**Hand-over after customer visit: removable crack anchor for climbers**

The customer runs climbing courses on sea cliffs and mountain crags. They need a spring-loaded camming device: a removable anchor that is drawn narrow by hand, set in a crack and let go, and that grips harder when a fall pulls on it.

**Use**
- Nearly parallel cracks from 45 to 55 mm wide. Walls can be uneven by a couple of millimetres, and every cam must still seat.
- Worst rock: friction of 0.35 against bare metal.
- Worked with one gloved hand. Thumb to fingers no more than 85 mm at rest, pull no more than 40 N.
- The climber must see how far open it sits.
- In horizontal cracks it gets loaded over the rock's edge, about 60 mm out from the head. It must not snap there.
- Wet, grit, frost and salt air; 10,000 pulls of the trigger.

**Loads and limits**
- Breaking strength at least 10 kN along the stem, to EN 12276.
- Every unit is pulled to 5 kN before dispatch and must work normally afterwards.
- Head no more than 55 mm wide along the crack, for short pockets.
- Mass no more than 112 g. They carry ten or more.

**Must fit**
- The clip-in loop is sewn from webbing that the maker already stocks, 11 mm wide and 2.2 mm thick. It must not bear on any radius under 3 mm.

**Business**
- 1,500 a year.
- An upper-middle product: strength comes first, then weight, then price.
- The maker is a small climbing-hardware shop that machines metal and assembles by hand. This volume won't pay for forging or casting dies, and there is no automatic assembly.

The designer's answer:

## What a fall does inside the crack

A 10 kN pull on four cams is 2.5 kN of friction each. With a cam angle a, each cam presses its wall with 2.5 kN / tan a. This sideways force, several times the cam's share of the pull, sizes the head. The rim is a logarithmic spiral, which keeps the angle constant as the cam turns.

Teeth make the contact jump across 1.6 mm gaps, which swings the angle by about 2° either way.

| Cam angle | Friction needed, worst tooth corner | Force per cam | Stress in a 10.9 mm axle |
|---|---|---|---|
| 10° | 0.21 | 14.2 kN | 1,490 MPa: over the 1,400 MPa yield of a hardened skin |
| **13.75°** | 0.28 | 10.2 kN | 1,130 MPa |
| 18° | 0.36: slips at 0.35 | 7.7 kN | 910 MPa |

I take 13.75°. On the opposite tooth corner the angle drops to about 11.8° and the force rises to 12 kN, so the head is checked at 12 kN.

## Layout

| Choice | Alternative | Why it loses |
|---|---|---|
| Four lobes, two per wall | Three lobes | The single lobe takes a whole wall's force, 20.4 kN instead of 10.2 |
| One axle | Two axles | More range, but a second axle and a clearance slot in each lobe. One axle already covers 40 to 57.5 mm |
| Single wire-rope stem | Solid bar | Over an edge, 5 kN at 60 mm bends a 10 mm bar at 3,060 MPa |
| Cords to the lobes | Stiff rods | Rods move all lobes together, so one high spot holds the others off the rock |

The inner lobes face one wall and the outer lobes the other. Each lobe turns 115°. At 55 mm it is still turned in by 34°, and at 45 mm by 81°. At full pull the head is 40 mm wide, and the raised tips then reach as far out as the rims.

## The axle carries the wedge

The centres of paired lobes are 12.6 mm apart. The bending is 12 kN × 12.6 mm = 151 Nm sideways and 2.5 kN × (18.85 + 6.25) mm = 63 Nm along the stem, together 164 Nm.

- A straight 9 mm axle would see 2,290 MPa.
- At 10.9 mm it is 1,290 MPa, under the skin's yield. The core just beneath starts to yield.
- A straight 10.9 mm axle would add about 7 g. Instead it cones down to 6.9 mm journals, where the bending is 12.3 kN × 2.95 mm = 36 Nm, or 1,120 MPa.

The lobes are 5.5 mm thick. An outer bore, less its 0.5 mm chamfer, carries 12.3 kN / (7 × 5 mm) = 350 MPa against a yield of 503.

## From axle to sling

- **Head fitting:** an eye 18.6 mm across and 6.8 mm thick, at 205 MPa. Its neck has 21.4 mm² round the socket: 466 MPa if it took everything, against a tensile strength of 520. The brazed rope shares the load there.
- **Braze:** 10 kN / (π × 4.8 × 14 mm) = 47 MPa in shear.
- **Ferrule:** the shank sees 10 kN / 18.3 mm² = 546 MPa and relies on the hardening from swaging, to about 750 MPa tensile.
- **Thumb piece:** the ferrule's collar presses its step at 10 kN / 27.6 mm² = 362 MPa against 503. The webbing enters by two slots and passes under a bridge with 3.5 mm edges. Pulled sideways, it bears on the slots' mouths, where a 1 mm edge round would miss the brief's 3 mm. They are rounded to 3.2 mm, which widens the top to 21.4 × 31 mm and adds about 4 g.

The trigger is outside this path.

## A trigger that bends with the stem

One long slider would stiffen the rope. I use two short ones, a cord yoke by the head and a finger bar by the hand, joined by two 1.2 mm stranded wires. Nylon tubes over the wires keep the sliders apart when the bar is pushed towards the head. Travel is 35.4 mm, from the yoke resting on its sleeve to the bar meeting the ferrule.

The sleeve is a nylon ring on the rope, between the head fitting and the yoke. The lobes' tips reach 32.8 mm from the axle, so a yoke resting on the neck itself, at 20.5 mm, could be caught by an inner lobe that stops early. The sleeve holds it at 34 mm, 1.2 mm beyond the tips, and is slim enough to stand between the inner lobes. A steel neck of that length would weigh 2 g more.

A torsion spring between paired lobes opens both. Its 0.8 mm wire in 7 turns gives 0.2 Nmm per degree: 10 Nmm at rest, wound 50°, and 56 Nmm at full pull, wound 280°. The cord's lever is then 7 mm, so the hand feels 4 × 56 / 7 = 32 N plus friction. The same springs return the trigger through the cords.

## Pieces and processes at 1,500 a year

Without forging or casting dies, the loaded pieces are cut from wrought stock.

| Piece | Material | Process | What it asks of the shape |
|---|---|---|---|
| 4 lobes | 7075-T6 | Milled from plate in two set-ups, tumbled | Stop lug on one face only; rounded inside corners |
| Axle | 42CrMo4 | Turned, induction hardened between the ends, ground, plated, baked | Soft ends for peening |
| Head fitting | 304 | Turned, flats milled, bore reamed; passivated after brazing | Witness hole at the socket's floor |
| Ferrule | 304 | Turned over size, swaged at assembly | Collar for the load |
| Thumb piece | 7075-T6 | Milled from four sides, anodised | Bridge reachable through side windows |
| Finger bar, yoke | 6061-T6 | Milled from bar in two set-ups, anodised | Hub blended with a cutter's radius |
| 2 springs | 301 spring steel | Coiled, hooked, stress-relieved | Winds tighter in use |
| Washers, spacers | 303 | Turned and parted | Plain rings |
| Link tubes | PA6 | Cut from tube | Square ends |
| Neck sleeve | PA6 | Turned and parted | Thin wall, to stand between the inner lobes |
| Sling, label | Webbing, woven tape | Cut, folded, sewn | Lap long enough for six bar tacks |

Bought: 4.8 mm 7x19 stainless rope (16 kN), 1.2 mm 7x7 rope, 2.5 × 8 mm spring pins, aramid cord, epoxy and thread.

## Assembly, with the springs wound on the way

1. Braze the head fitting to the bare rope, wash and passivate.
2. Slide the neck sleeve on from the tail. Join yoke, wires, tubes and bar, and slide them on after it.
3. Slide on the thumb piece, clear of the dies. Swage the ferrule, then draw the thumb piece up onto its collar with epoxy.
4. Press a pin into each lobe. Pot the cords in the inner lobes now, because the axle stack covers those slots.
5. Pass the axle through the fitting. On each side add inner lobe, spacer, spring and outer lobe. The lugs overlap by 2.1 mm, so hold the outer lobe 2.2 mm out, turn it 50° and push it home.
6. Fit the washers and peen the axle.
7. Lead the cords through the yoke to the outer lobes, level the lobes and pot.
8. Thread and sew the sling, wax the pivots and proof-load.

## Check against the brief

The model doesn't have the thicker lobes asked for below yet. Release waits for them, for every test and sum still open in the table or below it, and for the customer's answer on the mass.

| Target | Verdict |
|---|---|
| Cracks of 45 to 55 mm | Met: rated for 40 to 57.5 mm |
| Friction 0.35 | Met: needs 0.28 on the worst tooth corner |
| Uneven walls | To be tested: each lobe can stop on its own, and the yoke rests 1.2 mm beyond the tips |
| One gloved hand | To be tested: the finger bar is 41.5 mm long |
| Thumb to fingers 85 mm | Met: 76 mm |
| Pull 40 N | To be tested: 32 N by calculation, and friction comes on top |
| Opening visible | Met: range dots along each rim |
| Loaded over an edge | To be tested |
| 10 kN, EN 12276 | To be tested: the sums leave out the lobes' cord holes and windows and the softening of the rope by brazing, and both rope ends need pull tests |
| 5 kN on every unit | **Not met as drawn**, and to be tested once changed: local yield is expected at the lobes' cord holes |
| Head 55 mm wide | Met: 48.8 mm over the peened ends |
| 112 g | **Missed: about 131 g, estimated** |
| Webbing radius 3 mm | Met: 3.2 mm at the slots' mouths, 3.5 mm under the bridge |
| Salt, grit, frost; 10,000 pulls | To be tested: the pivots are open and the lobes bare |
| 1,500 a year, no forging or casting dies | Dies: met, as the loaded pieces are cut from wrought stock. Volume: not shown, the shop's hours per unit have to be worked out |
| Price | Not costed |

The excess mass is the price of strength; the solid axle alone is about 25 g. Will the customer accept 131 g and what the thicker lobes and any smaller windows add? If not, the whole head has to be laid out again for less mass, as smaller lobes for 45 to 55 mm only would save less than 10 g. The cord holes lie near the line of thrust, with an estimated 620 MPa locally at 5 kN. Each lobe must be thickened round them, on the lug's side only to clear the neck, until this stays under the 503 MPa yield; how much, and at what mass, has to be worked out. So has the stress at 5 and 10 kN in the rim outside each lobe's window, which the thrust crosses at 55 mm; if it is too high, the window must shrink. The stop lugs only set the open position and are not made to hold a fall, so the device has no rating as a passive chock.

design.py (build123d, millimetres) builds the pieces and their assembly, and ends with product, the parts list, where each made piece names the folder of its shop programs. Its other words: bodies: what moves as one, the first standing still; joins: how the copies of a body hold; joints: a tree, each at 0 in the pose drawn; holds_by: the pair that keeps a setting, or hand, or load; stops: copies that meet at the end of a range; couples: gears, screws, belts and cables; springs: their two ends; cables: drawn only; order: each copy with the way it comes from, and how far; show: about six seconds of the product at work; stands: false if it is held, hung or bolted down; mounted: what a wall, door or bench holds; set: formed after fitting; in_place: wound, tied or threaded where it sits; carries: the load of its use; yearly: how many are made in a year; spec: the ratings, loads, sizes and flows of such a product; aside: pushed off its place meanwhile.

FILE: design.py
"""Spring-loaded climbing cam, single axle, size 7: cracks of 40 to 57.5 mm, 10 kN breaking, 5 kN proof."""
from math import cos, degrees, hypot, log, radians, sin, sqrt, tan

from build123d import *


# Lobe, about its bore: the tip points along +x, the stem along +y.
cam_angle = 13.75
tip_r, tip_angle, tip_round = 32.8, 14, 2
lobe_t = 5.5
inner_bore, outer_bore, bore_chamfer = 11, 7, 0.5
teeth, tooth_pitch, tip_land = 11, 5.2, 4
ramp_l, root_l, tooth_depth = 0.5, 1.1, 0.3  # a short gap keeps the contact near the cam angle
back = [(-13.5, -11, 4.5), (-7.4, -5, 3), (-7.4, 8.4, 7.4), (13, 5, 28), (26, 8.2, 8)]  # x, y, radius, from heel to tip
window = [(2.2, -0.2, 3.2), (24.3, -0.2, 3.5), (19, -12.5, 3.5)]
pocket = [(-1.8, -11, 1.7), (4.8, -8.8, 1.7), (7.7, -17.2, 1.7), (0.8, -18.3, 1.7)]
pocket_depth, pocket_round = 2, 1  # its floor carries the lug
heel_hole_at, heel_hole_d = (-6, -9.7), 5.5
dots, dot_first, dot_pitch, dot_inset, dot_d = 17, 3.4, 3.45, 2.3, 1.3
lug, lug_h = [(0, -10.5, 1), (4.5, -10.5, 1), (6.5, -17.5, 1), (0, -17.5, 1)], 4.6  # stop lug, its face on the stem's axis; it is not made to hold a fall
cord_d, cord_hole_d, cord_slot_w, cord_slot_depth, fill_depth = 1.4, 1.8, 1.5, 1.5, 2.2
cord_at, cord_end_at = Vector(15.8, -13.6), Vector(13.2, -15.7)

# Torsion springs and their pins. A pin still reaches through its hook when the outer lobe is drawn out for the lugs to pass.
wire_d, coil_r, coils, coil_pitch, preload = 0.8, 7.6, 7, 0.88, 50
pin_d, pin_l, pin_wall, pin_slit, pin_depth = 2.5, 8, 0.5, 0.3, 3.5  # ISO 8752 spring pin
leg_l, hook_r, hook_tail = 7.5, 1.85, 1.6
pin_at = Vector(leg_l, -coil_r - (pin_d + wire_d) / 2)

# The stack on the axle, outward from the middle.
eye_w, spacer_l, spacer_d, spacer_bore, play = 6.8, 6.9, 12, 11.1, 0.1
washer_d, washer_t = 8.4, 1.5
axle_d, journal_d, spacer_seat, cone_round = inner_bore - 0.1, outer_bore - 0.1, 2, 2  # before plating
spigot_d, washer_bore = 4.5, 4.6
dome_d, dome_rim, dome_h = 5.8, 0.3, 1.2
inner_y = eye_w / 2 + play
spacer_y = inner_y + lobe_t + play
cone_y, journal_y = spacer_y + spacer_seat, spacer_y + spacer_l - play
outer_y = spacer_y + spacer_l + play + lobe_t
washer_y = outer_y + play
gap_y = spacer_y + spacer_l / 2

# Stem: heights are measured from the axle.
axle_z = 21.6
cable_d, cable_lay, strands, strand_d = 4.8, 27, 6, 1.5
eye_r, flare_z, neck_d, neck_top = 9.3, 13, 7.5, 20.5
flare_r = (flare_z**2 + neck_d**2 / 4 - eye_r**2) / (2 * eye_r - neck_d)  # tangent to neck and ball
flare_end = Vector(neck_d / 2 + flare_r, flare_z).normalized() * eye_r
socket_d, socket_depth, mouth_chamfer = 5.2, 14, 0.3  # takes a rope that is 7% over size (EN 12385-4), with room for the braze
witness_z, witness_d = 7.5, 1.5  # vents the socket, and shows that the braze has run to its floor
ferrule_z, ferrule_d = 110, 6.4
swaged_d, collar_d, collar_h = 4.2, 8.8, 4.5
seat_l, seat_bore, well_d, well_chamfer = 5, 6.5, 9, 0.4  # a slip fit with room for epoxy
thumb_z, thumb_h, taper_h, thumb_round, edge_round = 124, 22.5, 20.5, 3, 1
thumb_top, thumb_foot = (21.4, 31), (9, 9.5)  # the top leaves room for the slots' rounded mouths
port_w, port_h, port_top, port_round = 13, 6.5, 17, 1.25
port_z = port_top - port_h / 2
bridge_z, bridge_w, bridge_r, slot_l, slot_w, mouth_r = 14, 17, 3.5, 12.6, 2.6, 3.2  # for 11 mm webbing, which needs radii of 3 or more
ferrule_l = thumb_z - ferrule_z + seat_l + collar_h
cable_z = neck_top - socket_depth

# Trigger.
hub_l, hub_w, guide_d = 12.5, 7, 5.3  # the guide clears a rope that is 7% over size
yoke_l, yoke_w, yoke_t, yoke_h, yoke_blend, yoke_cord = 29.5, 8.5, 2.7, 13, 4, (2.2, 11)
bar_l, bar_w, bar_t, bar_h, bar_blend = 41.5, 10.5, 3.6, 13, 8
bar_slot_l, bar_slot_w, bar_slot_y = 8, 6, 14.5
link_y, link_d, link_hole_d = 4.7, 1.2, 1.5
sleeve_d, sleeve_l = 6.5, 13.5  # stands between the inner lobes, and holds the yoke beyond the reach of their tips
yoke_z = neck_top + sleeve_l
tube_d, tube_bore, tube_l = 2.7, 1.7, 14.6
link_l = yoke_h + tube_l + bar_h
bar_z = yoke_z + link_l
stroke = ferrule_z - bar_z

# Sling and label: centre lines as y, z, radius. The lap leans toward +y.
web_w, web_t, label_w, label_t = 11, 2.2, 10, 0.3
lap_z, lap_lean, lap_from, lap_to = 157, 14, 2, 62
label_in, label_out, label_lean = 21, 30, 16
tacks, tack_first, tack_pitch, tack_l, tack_w, thread_t = 6, 8, 8.9, 9, 2, 0.3
leg_y, under_z = (bridge_w + web_t) / 2, thumb_z + bridge_z - web_t / 2
loop = [(-10.5, 237, 40), (16.5, 266, 10.5)]
loop_leave = 78

standing = (Align.CENTER, Align.CENTER, Align.MIN)


def on_lap(along, inward=0.0):
    """A point of the lap, measured from the foot of its outer layer."""
    return tuple(Vector(leg_y, lap_z) + Vector(-inward, along).rotate(Axis.Z, -lap_lean))[:2]


layer = web_t + label_t
sling_path = [(*on_lap(lap_to), 0), (*on_lap(0), 30), (leg_y, under_z, bridge_r + web_t / 2), (-leg_y, under_z, bridge_r + web_t / 2),
              *loop, (*on_lap(loop_leave, layer), 40), (*on_lap(lap_from, layer), 0)]
label_fold = Vector(on_lap(lap_to + 2, layer / 2))
label_tip = label_fold + Vector(0, label_out).rotate(Axis.Z, -lap_lean - label_lean)
label_path = [(*on_lap(lap_to - label_in, layer / 2), 0), (label_fold.X, label_fold.Y, 10), (label_tip.X, label_tip.Y, 0)]


def rim(s, inset=0.0):
    """The point s along the logarithmic spiral from the tip, and inset below it."""
    r = tip_r - s * sin(radians(cam_angle))
    angle = tip_angle + degrees(log(r / tip_r) / tan(radians(cam_angle)))
    return Vector(r, 0).rotate(Axis.Z, angle) - Vector(inset, 0).rotate(Axis.Z, angle - cam_angle)


def lift(turn):
    """How far the yoke has risen on its taut cord when a lobe has turned so many degrees."""
    cord_l = hypot(cord_at.X - yoke_cord[0], yoke_z - cord_at.Y)
    anchor = cord_at.rotate(Axis.Z, turn)
    return anchor.Y + sqrt(cord_l**2 - (anchor.X - yoke_cord[0]) ** 2) - yoke_z


lobe_turn = next(turn for turn in range(135) if lift(turn) >= stroke)
outer_dots = [rim(dot_first + k * dot_pitch, dot_inset) for k in range(dots)]
inner_dots = [p for p in outer_dots if not lug[0][0] - 2 < p.X < lug[2][0] + 2]  # none beside the lug


def rounded(corners, close=True):
    """A line through corners (x, y, radius), each rounded by its radius."""
    line = Wire.make_polygon([c[:2] for c in corners], close=close)
    for x, y, radius in corners:
        if radius:
            line = line.fillet_2d(radius, [line.vertices().sort_by_distance((x, y, 0))[0]])
    return line


def lobe_outline():
    with BuildLine() as outline:
        start = tip_land
        for _ in range(teeth):  # a fin: short ramp, round root, land on the spiral
            ramp = Line(rim(start), rim(start + ramp_l, tooth_depth))
            land, start = start + ramp_l + root_l, start + tooth_pitch
            TangentArc(ramp @ 1, rim(land), tangent=ramp % 1)
            ThreePointArc(rim(land), rim((land + start) / 2), rim(start))
        heel, tip, first = rim(start), rim(0), rim(tip_land)
        add(rounded([(heel.X, heel.Y, 0), *back, (tip.X, tip.Y, tip_round), (first.X, first.Y, 0)], close=False))
    return outline.wire()


def make_lobe(outer):
    """An inner and an outer lobe of one hand, lug to lug, make an opposed pair."""
    with BuildPart() as lobe:
        with BuildSketch():
            add(Face(lobe_outline()))
            add(Face(rounded(window)), mode=Mode.SUBTRACT)
            Circle((outer_bore if outer else inner_bore) / 2, mode=Mode.SUBTRACT)
            with Locations(heel_hole_at):
                Circle(heel_hole_d / 2, mode=Mode.SUBTRACT)
            with Locations(cord_at, cord_end_at):
                Circle(cord_hole_d / 2, mode=Mode.SUBTRACT)
        extrude(amount=lobe_t)
        with BuildSketch(Plane.XY.offset(lobe_t)):
            add(Face(rounded(lug)))
        extrude(amount=lug_h)
        with BuildSketch():
            add(Face(rounded(pocket)))
        extrude(amount=pocket_depth, mode=Mode.SUBTRACT)
        fillet(lobe.edges(Select.LAST).group_by(Axis.Z)[-1], pocket_round)
        with BuildSketch():
            SlotCenterPoint((cord_at + cord_end_at) / 2, cord_at, cord_slot_w)
        extrude(amount=fill_depth, mode=Mode.SUBTRACT)
        with BuildSketch(Plane.XY.offset(lobe_t)), Locations(pin_at):
            Circle(pin_d / 2)
        extrude(amount=-pin_depth, mode=Mode.SUBTRACT)
        if outer:
            with Locations((0, 0, lobe_t)):  # clears the axle's cone
                CounterSinkHole(outer_bore / 2, outer_bore / 2 + bore_chamfer, counter_sink_angle=90)
        # Range dots, on the face away from the stem: the scale that the fit is read by.
        with Locations(outer_dots if outer else [Location((p.X, p.Y, lobe_t), (180, 0, 0)) for p in inner_dots]):
            Cone(dot_d / 2, 0, dot_d / 2, align=standing, mode=Mode.SUBTRACT)
    return lobe.part


def make_rear_outer_lobe():
    return make_lobe(outer=True)


def make_rear_inner_lobe():
    return make_lobe(outer=False)


def make_front_outer_lobe():
    return mirror(make_rear_outer_lobe(), Plane.YZ)


def make_front_inner_lobe():
    return mirror(make_rear_inner_lobe(), Plane.YZ)


def make_epoxy_fill():
    """Fills a lobe's slot round the cord, down to its floor."""
    with BuildPart() as fill:
        with BuildSketch():
            SlotCenterPoint((cord_at + cord_end_at) / 2, cord_at, cord_slot_w)
            with Locations(cord_at, cord_end_at):
                Circle(cord_hole_d / 2)
        extrude(amount=fill_depth / 2, both=True)
    return fill.part


def spring_path():
    height = coils * coil_pitch
    with BuildLine() as path:
        coil = Helix(coil_pitch, height, coil_r, center=(0, 0, -height / 2))
        for end, way in ((0, -1), (1, 1)):
            leg = Line(coil @ end, coil @ end + (coil % end) * way * leg_l)
            hook = TangentArc(leg @ 1, leg @ 1 + (2 * hook_r, 0, 0), tangent=leg % 1)
            Line(hook @ 1, hook @ 1 + (hook % 1) * hook_tail)
    return path.wire()


def make_right_spring():
    path = spring_path()
    with BuildPart() as spring:
        with BuildSketch(Plane(path @ 0, z_dir=path % 0)):
            Circle(wire_d / 2)
        sweep(path=path)
    return spring.part


def make_left_spring():
    return mirror(make_right_spring(), Plane.XY)


def make_ring(outer, bore, length):
    with BuildPart() as ring:
        Cylinder(outer / 2, length, align=standing)
        Hole(bore / 2)
    return ring.part


def make_spring_pin():
    """As squeezed into its hole; it is 0.3 larger when free."""
    with BuildPart() as pin:
        add(make_ring(pin_d, pin_d - 2 * pin_wall, pin_l))
        Box(pin_slit, pin_d, pin_l, align=(Align.CENTER, Align.MAX, Align.MIN), mode=Mode.SUBTRACT)
    return pin.part


def make_spacer():
    return make_ring(spacer_d, spacer_bore, spacer_l)


def make_end_washer():
    return make_ring(washer_d, washer_bore, washer_t)


def make_link_tube():
    return make_ring(tube_d, tube_bore, tube_l)


def make_neck_sleeve():
    """Slides loose on the cable; the yoke comes to rest on it."""
    return make_ring(sleeve_d, guide_d, sleeve_l)


def make_axle():
    """Solid, and thickest in the middle, where the wedged lobes bend it with 143 Nm at 10 kN. Its soft ends are peened over the washers."""
    under = washer_y + washer_t
    with BuildPart() as axle:
        with BuildSketch(Plane.XZ) as half:
            with BuildLine():
                side = Polyline((0, under + dome_h), (0, 0), (axle_d / 2, 0), (axle_d / 2, cone_y), (journal_d / 2, journal_y), (journal_d / 2, washer_y),
                                (spigot_d / 2, washer_y), (spigot_d / 2, under), (dome_d / 2, under), (dome_d / 2, under + dome_rim))
                TangentArc(side @ 0, side @ 1, tangent=(1, 0))
            make_face()
            fillet(half.vertices().sort_by_distance((journal_d / 2, journal_y, 0))[0], cone_round)
            mirror(about=Plane.XZ)
        revolve()
    return axle.part


def make_head_fitting():
    """A socket for the cable, flaring into a ball that takes the axle. The lobes sweep past its two flats."""
    with BuildPart() as fitting:
        with BuildSketch(Plane.XZ):
            with BuildLine():
                neck = Polyline((0, -eye_r), (0, neck_top), (neck_d / 2, neck_top), (neck_d / 2, flare_z))
                flare = TangentArc(neck @ 1, flare_end, tangent=(0, -1))
                ThreePointArc(flare @ 1, (eye_r, 0), neck @ 0)
            make_face()
        revolve()
        Box(3 * eye_r, eye_w, 3 * neck_top, mode=Mode.INTERSECT)
        with Locations((0, 0, neck_top)):
            CounterSinkHole(socket_d / 2, socket_d / 2 + mouth_chamfer, socket_depth, counter_sink_angle=90)
        with Locations(Plane.XZ):
            Hole(inner_bore / 2)
            with Locations((0, witness_z)):
                Hole(witness_d / 2)
    return fitting.part


def make_stem_cable():
    """Six strands laid right-handed round a core; the head end is filled with braze, and the swage compacts the tail."""
    free_l = ferrule_z - neck_top
    with BuildSketch(Plane.XY.offset(socket_depth)) as rope:
        Circle((cable_d - strand_d) / 2)
        with PolarLocations((cable_d - strand_d) / 2 - 0.01, strands):
            Circle(strand_d / 2)
    with BuildPart() as cable:
        Cylinder(cable_d / 2, socket_depth, align=standing)
        add(Solid.extrude_linear_with_rotation(rope.sketch.face(), (0, 0, socket_depth), (0, 0, free_l), 360 * free_l / cable_lay))
        with Locations((0, 0, socket_depth + free_l)):
            Cylinder(swaged_d / 2, ferrule_l, align=standing)
    return cable.part


def make_ferrule():
    """Swaged cold onto the cable from end to end; its collar bears on the step in the thumb piece."""
    with BuildPart() as ferrule:
        Cylinder(ferrule_d / 2, ferrule_l, align=standing)
        with Locations((0, 0, ferrule_l - collar_h)):
            Cylinder(collar_d / 2, collar_h, align=standing)
        Hole(swaged_d / 2)
    return ferrule.part


def passage_section(angle):
    """The cross opening under the bridge, so many degrees round the bridge's edge."""
    with BuildSketch(Plane.XZ.offset(bridge_w / 2 - bridge_r * (1 - sin(radians(angle))))) as section:
        with Locations((0, port_z)):
            SlotOverall(port_w, port_h)
        with Locations((0, bridge_z + bridge_r * (1 - cos(radians(angle))))):
            Rectangle(2 * port_w, port_h, align=(Align.CENTER, Align.MIN), mode=Mode.SUBTRACT)
        fillet(section.vertices().group_by(Axis.Y)[-1], port_round)
    return section.sketch


def make_thumb_piece():
    """The sling bears on the bridge's two rounded edges, and spans the well between them."""
    sections = [passage_section(angle) for angle in range(0, 81, 10)]
    with BuildPart() as passage:
        loft(sections)
        extrude(sections[0], bridge_r - bridge_w / 2)
        with BuildSketch(Plane.XZ.offset(-sections[-1].center().Y)), Locations((0, port_z)):
            SlotOverall(port_w, port_h)
        extrude(amount=thumb_top[1])
        mirror(about=Plane.XZ)
    with BuildPart() as openings:  # a block with the sling slots, their mouths rounded for the webbing, and the well
        Box(2 * thumb_top[0], 2 * thumb_top[1], thumb_h, align=standing)
        with BuildSketch(Plane.XY.offset(port_z)), GridLocations(0, bridge_w + slot_w, 1, 2):
            SlotOverall(slot_l, slot_w)
        extrude(amount=thumb_h, mode=Mode.SUBTRACT)
        fillet(openings.faces().sort_by(Axis.Z)[-1].inner_wires().edges(), mouth_r)
        with Locations((0, 0, thumb_h)):
            CounterBoreHole(seat_bore / 2, well_d / 2, thumb_h - seat_l)
            Cone(well_d / 2, well_d / 2 + well_chamfer, well_chamfer, align=(Align.CENTER, Align.CENTER, Align.MAX), mode=Mode.SUBTRACT)
    with BuildPart() as thumb:
        with BuildSketch():
            RectangleRounded(*thumb_foot, thumb_round)
        with BuildSketch(Plane.XY.offset(taper_h)) as shoulder:
            RectangleRounded(*thumb_top, thumb_round)
        loft(ruled=True)
        extrude(shoulder.sketch, thumb_h - taper_h)
        levels = thumb.edges().group_by(Axis.Z)
        fillet(levels[0] + levels[-1], edge_round)
        add(openings.part, mode=Mode.INTERSECT)
        add(passage.part, mode=Mode.SUBTRACT)
        with Locations((0, 0, bridge_z)):  # breaks the well's lower rim
            Cone(well_d / 2 + well_chamfer, well_d / 2, well_chamfer, align=standing, mode=Mode.SUBTRACT)
    return thumb.part


def make_slider(length, width, thick, height, blend):
    """Two wings along y, and a hub blended into them that takes the cable and the link wires."""
    with BuildPart() as slider:
        Box(2 * length, 2 * length, thick, align=standing)
        with BuildSketch():
            SlotOverall(hub_l, hub_w, rotation=90)
        extrude(amount=height)
        fillet(slider.faces().filter_by(Plane.XY).sort_by(Axis.Z)[1].inner_wires()[0].edges(), blend)
        with BuildSketch():
            SlotOverall(length, width, rotation=90)
        extrude(amount=height, mode=Mode.INTERSECT)
        outer = [e for e in slider.edges() if all(abs(v.X) > width / 2 - 0.01 for v in e.vertices())]
        fillet(ShapeList(outer).filter_by(Axis.Z, reverse=True), edge_round)
        Hole(guide_d / 2)
        with GridLocations(0, 2 * link_y, 1, 2):
            Hole(link_hole_d / 2)
    return slider.part


def make_finger_bar():
    with BuildPart() as bar:
        add(make_slider(bar_l, bar_w, bar_t, bar_h, bar_blend))
        with BuildSketch(), GridLocations(0, 2 * bar_slot_y, 1, 2):
            SlotOverall(bar_slot_l, bar_slot_w, rotation=90)
        extrude(amount=bar_h, mode=Mode.SUBTRACT)
    return bar.part


def make_cord_yoke():
    x, y = yoke_cord
    with BuildPart() as yoke:
        add(make_slider(yoke_l, yoke_w, yoke_t, yoke_h, yoke_blend))
        with GridLocations(2 * x, 2 * y, 2, 2):
            Hole(cord_hole_d / 2)
        with BuildSketch(Plane.XY.offset(yoke_t - cord_slot_depth)), GridLocations(0, 2 * y, 1, 2):
            Rectangle(2 * x, cord_slot_w)  # the cord is glued into this slot
        extrude(amount=yoke_t, mode=Mode.SUBTRACT)
    return yoke.part


def make_link_wire():
    """Stranded, so that the trigger bends with the stem; potted through both hubs. It is drawn solid"""
    with BuildPart() as link:
        Cylinder(link_d / 2, link_l, align=standing)
    return link.part


def make_band(path, width, thick):
    line = Plane.YZ * rounded(path, close=False)
    with BuildPart() as band:
        with BuildSketch(Plane(line @ 0, x_dir=(1, 0, 0), z_dir=line % 0)):
            Rectangle(width, thick)
        sweep(path=line)
    return band.part


def make_sling():
    return make_band(sling_path, web_w, web_t)


def make_label():
    return make_band(label_path, label_w, label_t)


def make_bar_tack():
    """A row of stitches through both layers of the lap"""
    with BuildPart() as tack:
        with BuildSketch():
            RectangleRounded(tack_l, layer + web_t + 2 * thread_t, thread_t)
            Rectangle(tack_l - 2 * thread_t, layer + web_t, mode=Mode.SUBTRACT)
        extrude(amount=tack_w / 2, both=True)
    return tack.part

if __name__ == "__main__":
    head = Pos(0, 0, axle_z)
    to_front, to_rear = Rot(90, 0, 0), Rot(0, 0, 180) * Rot(90, 0, 0)
    front_outer, front_inner = head * Pos(0, -outer_y) * to_rear, head * Pos(0, -inner_y) * to_front
    rear_outer, rear_inner = head * Pos(0, outer_y) * to_front, head * Pos(0, inner_y) * to_rear
    pin, fill = make_spring_pin(), make_epoxy_fill()
    spacer, washer, link, tube, tack = make_spacer(), make_end_washer(), make_link_wire(), make_link_tube(), make_bar_tack()
    handed = (front_outer, -1), (front_inner, -1), (rear_outer, 1), (rear_inner, 1)
    pin_places = [lobe * Pos(hand * pin_at.X, pin_at.Y, lobe_t - pin_depth) for lobe, hand in handed]
    fill_places = [lobe * Pos(0, 0, fill_depth / 2) * Rot(0, 90 - 90 * hand, 0) for lobe, hand in handed]
    tack_places = [head * Pos(0, *on_lap(tack_first + k * tack_pitch, layer / 2)) * Rot(-lap_lean, 0, 0) for k in range(tacks)]
    assembly = Compound(children=[
        head * make_head_fitting(),  # Head fitting-1
        head * Pos(0, 0, cable_z) * make_stem_cable(),  # Stem cable-1
        head * Pos(0, 0, ferrule_z) * make_ferrule(),  # Ferrule-1
        head * Pos(0, 0, thumb_z) * make_thumb_piece(),  # Thumb piece-1
        head * to_front * make_axle(),  # Axle-1
        front_outer * make_front_outer_lobe(),  # Front outer lobe-1
        front_inner * make_front_inner_lobe(),  # Front inner lobe-1
        rear_outer * make_rear_outer_lobe(),  # Rear outer lobe-1
        rear_inner * make_rear_inner_lobe(),  # Rear inner lobe-1
        *[place * pin for place in pin_places],  # Spring pin
        *[place * fill for place in fill_places],  # Epoxy fill
        *[head * way * Pos(0, 0, spacer_y) * spacer for way in (to_front, to_rear)],  # Spacer
        *[head * way * Pos(0, 0, washer_y) * washer for way in (to_front, to_rear)],  # End washer
        head * Pos(0, -gap_y) * to_front * Rot(0, 0, -90) * make_right_spring(),  # Right spring-1
        head * Pos(0, gap_y) * to_front * Rot(0, 0, -90) * make_left_spring(),  # Left spring-1
        head * Pos(0, 0, neck_top) * make_neck_sleeve(),  # Neck sleeve-1
        head * Pos(0, 0, yoke_z) * make_cord_yoke(),  # Cord yoke-1
        head * Pos(0, 0, bar_z) * Rot(180, 0, 0) * make_finger_bar(),  # Finger bar-1
        *[head * Pos(0, y, yoke_z) * link for y in (-link_y, link_y)],  # Link wire
        *[head * Pos(0, y, yoke_z + yoke_h) * tube for y in (-link_y, link_y)],  # Link tube
        head * make_sling(),  # Sling-1
        head * make_label(),  # Label-1
        *[place * tack for place in tack_places],  # Bar tack
    ])

# Each lobe's body: its copy, the number of its pin and fill, the way its tip points along x, and its side along y.
lobes = {"front outer": ("Front outer lobe-1", 1, 1, -1), "front inner": ("Front inner lobe-1", 2, -1, -1),
         "rear outer": ("Rear outer lobe-1", 3, 1, 1), "rear inner": ("Rear inner lobe-1", 4, -1, 1)}


def cord_leg(body, sense):
    """From its end in a lobe, through both holes, up to the slot in the yoke; sense -1 runs back."""
    _, _, way, side = lobes[body]
    out = Vector(0, -way * side, 0)
    face = Vector(0, side * (gap_y + way * spacer_l / 2), axle_z)
    end, anchor = (face + Vector(way * p.X, 0, p.Y) for p in (cord_end_at, cord_at))
    hole = Vector(way * yoke_cord[0], side * yoke_cord[1], axle_z + yoke_z)
    deep = out * (lobe_t - fill_depth + cord_d / 2)
    points = [[body, end], [body, end - deep], [body, anchor - deep], [body, anchor + out * cord_d / 2],
              ["trigger", hole], ["trigger", hole + (0, 0, yoke_t - cord_d / 2)]]
    return points[::sense]


def hook(body):
    _, _, way, side = lobes[body]
    return [body, [way * (leg_l - hook_tail), side * (gap_y + way * coils * coil_pitch / 2), axle_z - coil_r - 2 * hook_r]]

def lobe_group(body):
    """An inner lobe has its cord potted while it is loose, since the slot is covered once it is on the axle."""
    copy, n, way, side = lobes[body]
    potting = [{"put": [f"Epoxy fill-{n}"], "in_place": "poured"}] if "inner" in body else []
    return {"group": body, "steps": [{"put": [copy]}, {"put": [f"Spring pin-{n}"], "from": [0, -way * side, 0], "travel": 12}, *potting]}


def fit_side(side, hand, name, n):
    way = {"from": [0, side, 0], "travel": 35}
    return [{"put": [copy], **way} for copy in (f"@{name} inner", f"Spacer-{n}", f"{hand} spring-1", f"@{name} outer", f"End washer-{n}")]


blue, dull_steel = "#2a76a3 anodised aluminium", "#989284 stainless steel"
product = {
    "name": "Spring-loaded climbing cam, size 7",
    "yearly": 1500,
    "pieces": {
        "Front outer lobe": {"folder": "front_outer_lobe", "material": "aluminium 7075-T6", "finish": "aluminium"},
        "Front inner lobe": {"folder": "front_inner_lobe", "material": "aluminium 7075-T6", "finish": "aluminium"},
        "Rear outer lobe": {"folder": "rear_outer_lobe", "material": "aluminium 7075-T6", "finish": "aluminium"},
        "Rear inner lobe": {"folder": "rear_inner_lobe", "material": "aluminium 7075-T6", "finish": "aluminium"},
        "Axle": {"folder": "axle", "material": "alloy steel 42CrMo4", "finish": "nickel", "set": True},
        "End washer": {"folder": "end_washer", "material": "stainless steel 303", "finish": "stainless steel"},
        "Spacer": {"folder": "spacer", "material": "stainless steel 303", "finish": "stainless steel"},
        # Both springs are stress-relieved after coiling
        "Right spring": {"folder": "right_spring", "material": "stainless spring steel 301", "finish": "stainless steel"},
        "Left spring": {"folder": "left_spring", "material": "stainless spring steel 301", "finish": "stainless steel"},
        "Head fitting": {"folder": "head_fitting", "material": "stainless steel 304", "finish": dull_steel},
        "Ferrule": {"folder": "ferrule", "material": "stainless steel 304", "finish": dull_steel, "set": True},
        "Thumb piece": {"folder": "thumb_piece", "material": "aluminium 7075-T6", "finish": blue},
        "Finger bar": {"folder": "finger_bar", "material": "aluminium 6061-T6", "finish": blue},
        "Cord yoke": {"folder": "cord_yoke", "material": "aluminium 6061-T6", "finish": blue},
        "Link tube": {"folder": "link_tube", "material": "PA6", "finish": "#c4c6c8 plastic"},
        "Neck sleeve": {"folder": "neck_sleeve", "material": "PA6", "finish": "#c4c6c8 plastic"},
        "Sling": {"folder": "sling", "material": "fabric", "finish": "#6fa3bd fabric"},  # polyethylene and nylon webbing, 22 kN as a sewn loop
        "Label": {"folder": "label", "material": "fabric", "finish": "black fabric"},
        "Stem cable": {"bought": "stainless wire rope 7x19, 4.8 mm, 16 kN", "material": "stainless steel 304", "finish": dull_steel, "grams": 12},
        "Link wire": {"bought": "stainless wire rope 7x7, 1.2 mm", "material": "stainless steel 304", "finish": "stainless steel", "grams": 0.2},
        "Spring pin": {"bought": "spring pin ISO 8752 2.5 x 8, stainless", "material": "stainless spring steel 301", "finish": "stainless steel"},
        "Epoxy fill": {"bought": "two-part epoxy resin", "material": "resin", "finish": "#80838a plastic"},
        "Bar tack": {"bought": "bonded polyester sewing thread", "material": "fabric", "finish": "#8d8d8d fabric"},
    },
    "bodies": {"stem": ["Head fitting-1", "Neck sleeve-1"],
               "trigger": ["Cord yoke-1", "Finger bar-1", "Link wire-1", "Link wire-2", "Link tube-1", "Link tube-2"],
               **{body: [copy, f"Spring pin-{n}", f"Epoxy fill-{n}"] for body, (copy, n, _, _) in lobes.items()}},
    "joins": [["Stem cable-1", "Head fitting-1", "solder"],  # nickel-bearing silver braze (ISO 17672 Ag 450) by torch, not soft solder
              ["Stem cable-1", "Ferrule-1", "crimp"],
              ["Ferrule-1", "Thumb piece-1", "glue"],  # the epoxy takes the thumb's push and keeps water out; a fall bears on the collar
              ["Label-1", "Sling-1", "sew"],
              *[[f"Bar tack-{k + 1}", "Sling-1", "sew"] for k in range(tacks)],  # sewn shut, the sling is captive round the bridge
              *[[f"Spring pin-{n}", copy, "press"] for copy, n, _, _ in lobes.values()],
              *[[f"Epoxy fill-{n}", copy, "glue"] for copy, n, _, _ in lobes.values()],
              *[["Axle-1", f"End washer-{n}", "stake"] for n in (1, 2)],
              *[[f"Link wire-{n}", slider, "glue"] for n in (1, 2) for slider in ("Cord yoke-1", "Finger bar-1")]],
    # The trigger can also twist on the rope, and the taut cords turn it back; let go, the springs return it through the cords
    "joints": [{"name": "trigger", "type": "slide", "on": "stem", "moves": "trigger", "at": [0, 0, axle_z + yoke_z], "axis": [0, 0, 1], "range": [0, stroke],
                "holds_by": "hand"},
               *[{"name": body, "type": "hinge", "on": "stem", "moves": body, "at": [0, side * (gap_y + way * (spacer_l + lobe_t) / 2), axle_z],
                  "axis": [0, -way, 0], "range": [0, lobe_turn]} for body, (_, _, way, side) in lobes.items()]],
    # Cords only pull, so each lobe can stop early on the rock. The ratio is the mean: a lobe is up to 7 degrees off it
    "couples": [{"follows": body, "drive": "trigger", "ratio": lobe_turn / stroke, "cable": True} for body in lobes],
    "stops": [{"joint": "trigger", "at": 0, "between": ["Cord yoke-1", "Neck sleeve-1"]},
              {"joint": "trigger", "at": stroke, "between": ["Finger bar-1", "Ferrule-1"]},
              {"joint": "front outer", "at": 0, "between": ["Front outer lobe-1", "Front inner lobe-1"]},
              {"joint": "rear outer", "at": 0, "between": ["Rear outer lobe-1", "Rear inner lobe-1"]}],
    "springs": [{"copy": "Right spring-1", "from": hook("front inner"), "to": hook("front outer")},
                {"copy": "Left spring-1", "from": hook("rear inner"), "to": hook("rear outer")}],
    # Aramid cords in a nylon sheath; the balls melted on the sheath's ends and the epoxy in the yoke are not drawn
    "cables": [{"d": cord_d, "finish": "black fabric", "through": cord_leg(f"{pair} inner", 1) + cord_leg(f"{pair} outer", -1)} for pair in ("front", "rear")],
    "order": [{"group": "trigger", "steps": [{"put": ["Cord yoke-1"]},
                                             {"put": ["Link wire-1", "Link wire-2"], "from": [0, 0, 1], "travel": 20},
                                             {"put": ["Link tube-1", "Link tube-2"], "from": [0, 0, 1], "travel": 50},
                                             {"put": ["Finger bar-1"], "from": [0, 0, 1], "travel": 25}]},
              *[lobe_group(body) for body in lobes],
              {"put": ["Stem cable-1"]},
              {"put": ["Head fitting-1"], "from": [0, 0, -1], "travel": 25},  # brazed on the bare cable, then washed of flux and passivated
              {"put": ["Neck sleeve-1"], "from": [0, 0, 1], "travel": 125},
              {"put": ["@trigger"], "from": [0, 0, 1], "travel": 125},
              {"put": ["Thumb piece-1"], "from": [0, 0, 1], "travel": 20},
              # The thumb piece waits down the cable, clear of the swaging dies, and is then drawn up onto the collar.
              {"put": ["Ferrule-1"], "from": [0, 0, 1], "travel": 30, "aside": {"Thumb piece-1": [0, 0, bar_z - thumb_z]}},
              {"put": ["Axle-1"], "from": [0, -1, 0], "travel": 35},
              # Each outer lobe picks up its spring hook and is turned by the preload, until the lugs pass, before it goes home
              *fit_side(-1, "Right", "front", 1), *fit_side(1, "Left", "rear", 2),
              # The cords go on through yoke and outer lobes, and the lobes are levelled; each outer slot is potted lying face up.
              *[{"put": [f"Epoxy fill-{lobes[body][1]}"], "in_place": "poured"} for body in ("front outer", "rear outer")],
              {"put": ["Sling-1"], "in_place": "threaded"},
              {"put": ["Label-1"], "from": [1, 0, 0], "travel": 20},
              {"put": [f"Bar tack-{k + 1}" for k in range(tacks)], "in_place": "threaded"}],
    "show": [{"move": {"trigger": stroke}, "seconds": 2}, {"move": {"trigger": stroke / 2}, "seconds": 1.2},
             {"move": {"trigger": stroke}, "seconds": 1.2}, {"move": {"trigger": 0}, "seconds": 1.6}],
    "stands": False,
    "mounted": [copy for copy, *_ in lobes.values()],  # in use, partly retracted and wedged in a crack, with no load on the lugs
    "carries": [{"on": [copy], "newtons": 10000, "way": [0, 0, 1]} for copy in ("Thumb piece-1", "Sling-1")],  # breaking strength, not a working load
    "spec": {"grams": 112, "use": "held, outdoor", "work": [{"drive": "trigger", "by": "hand", "out": "front outer", "travel": 110}]},
}
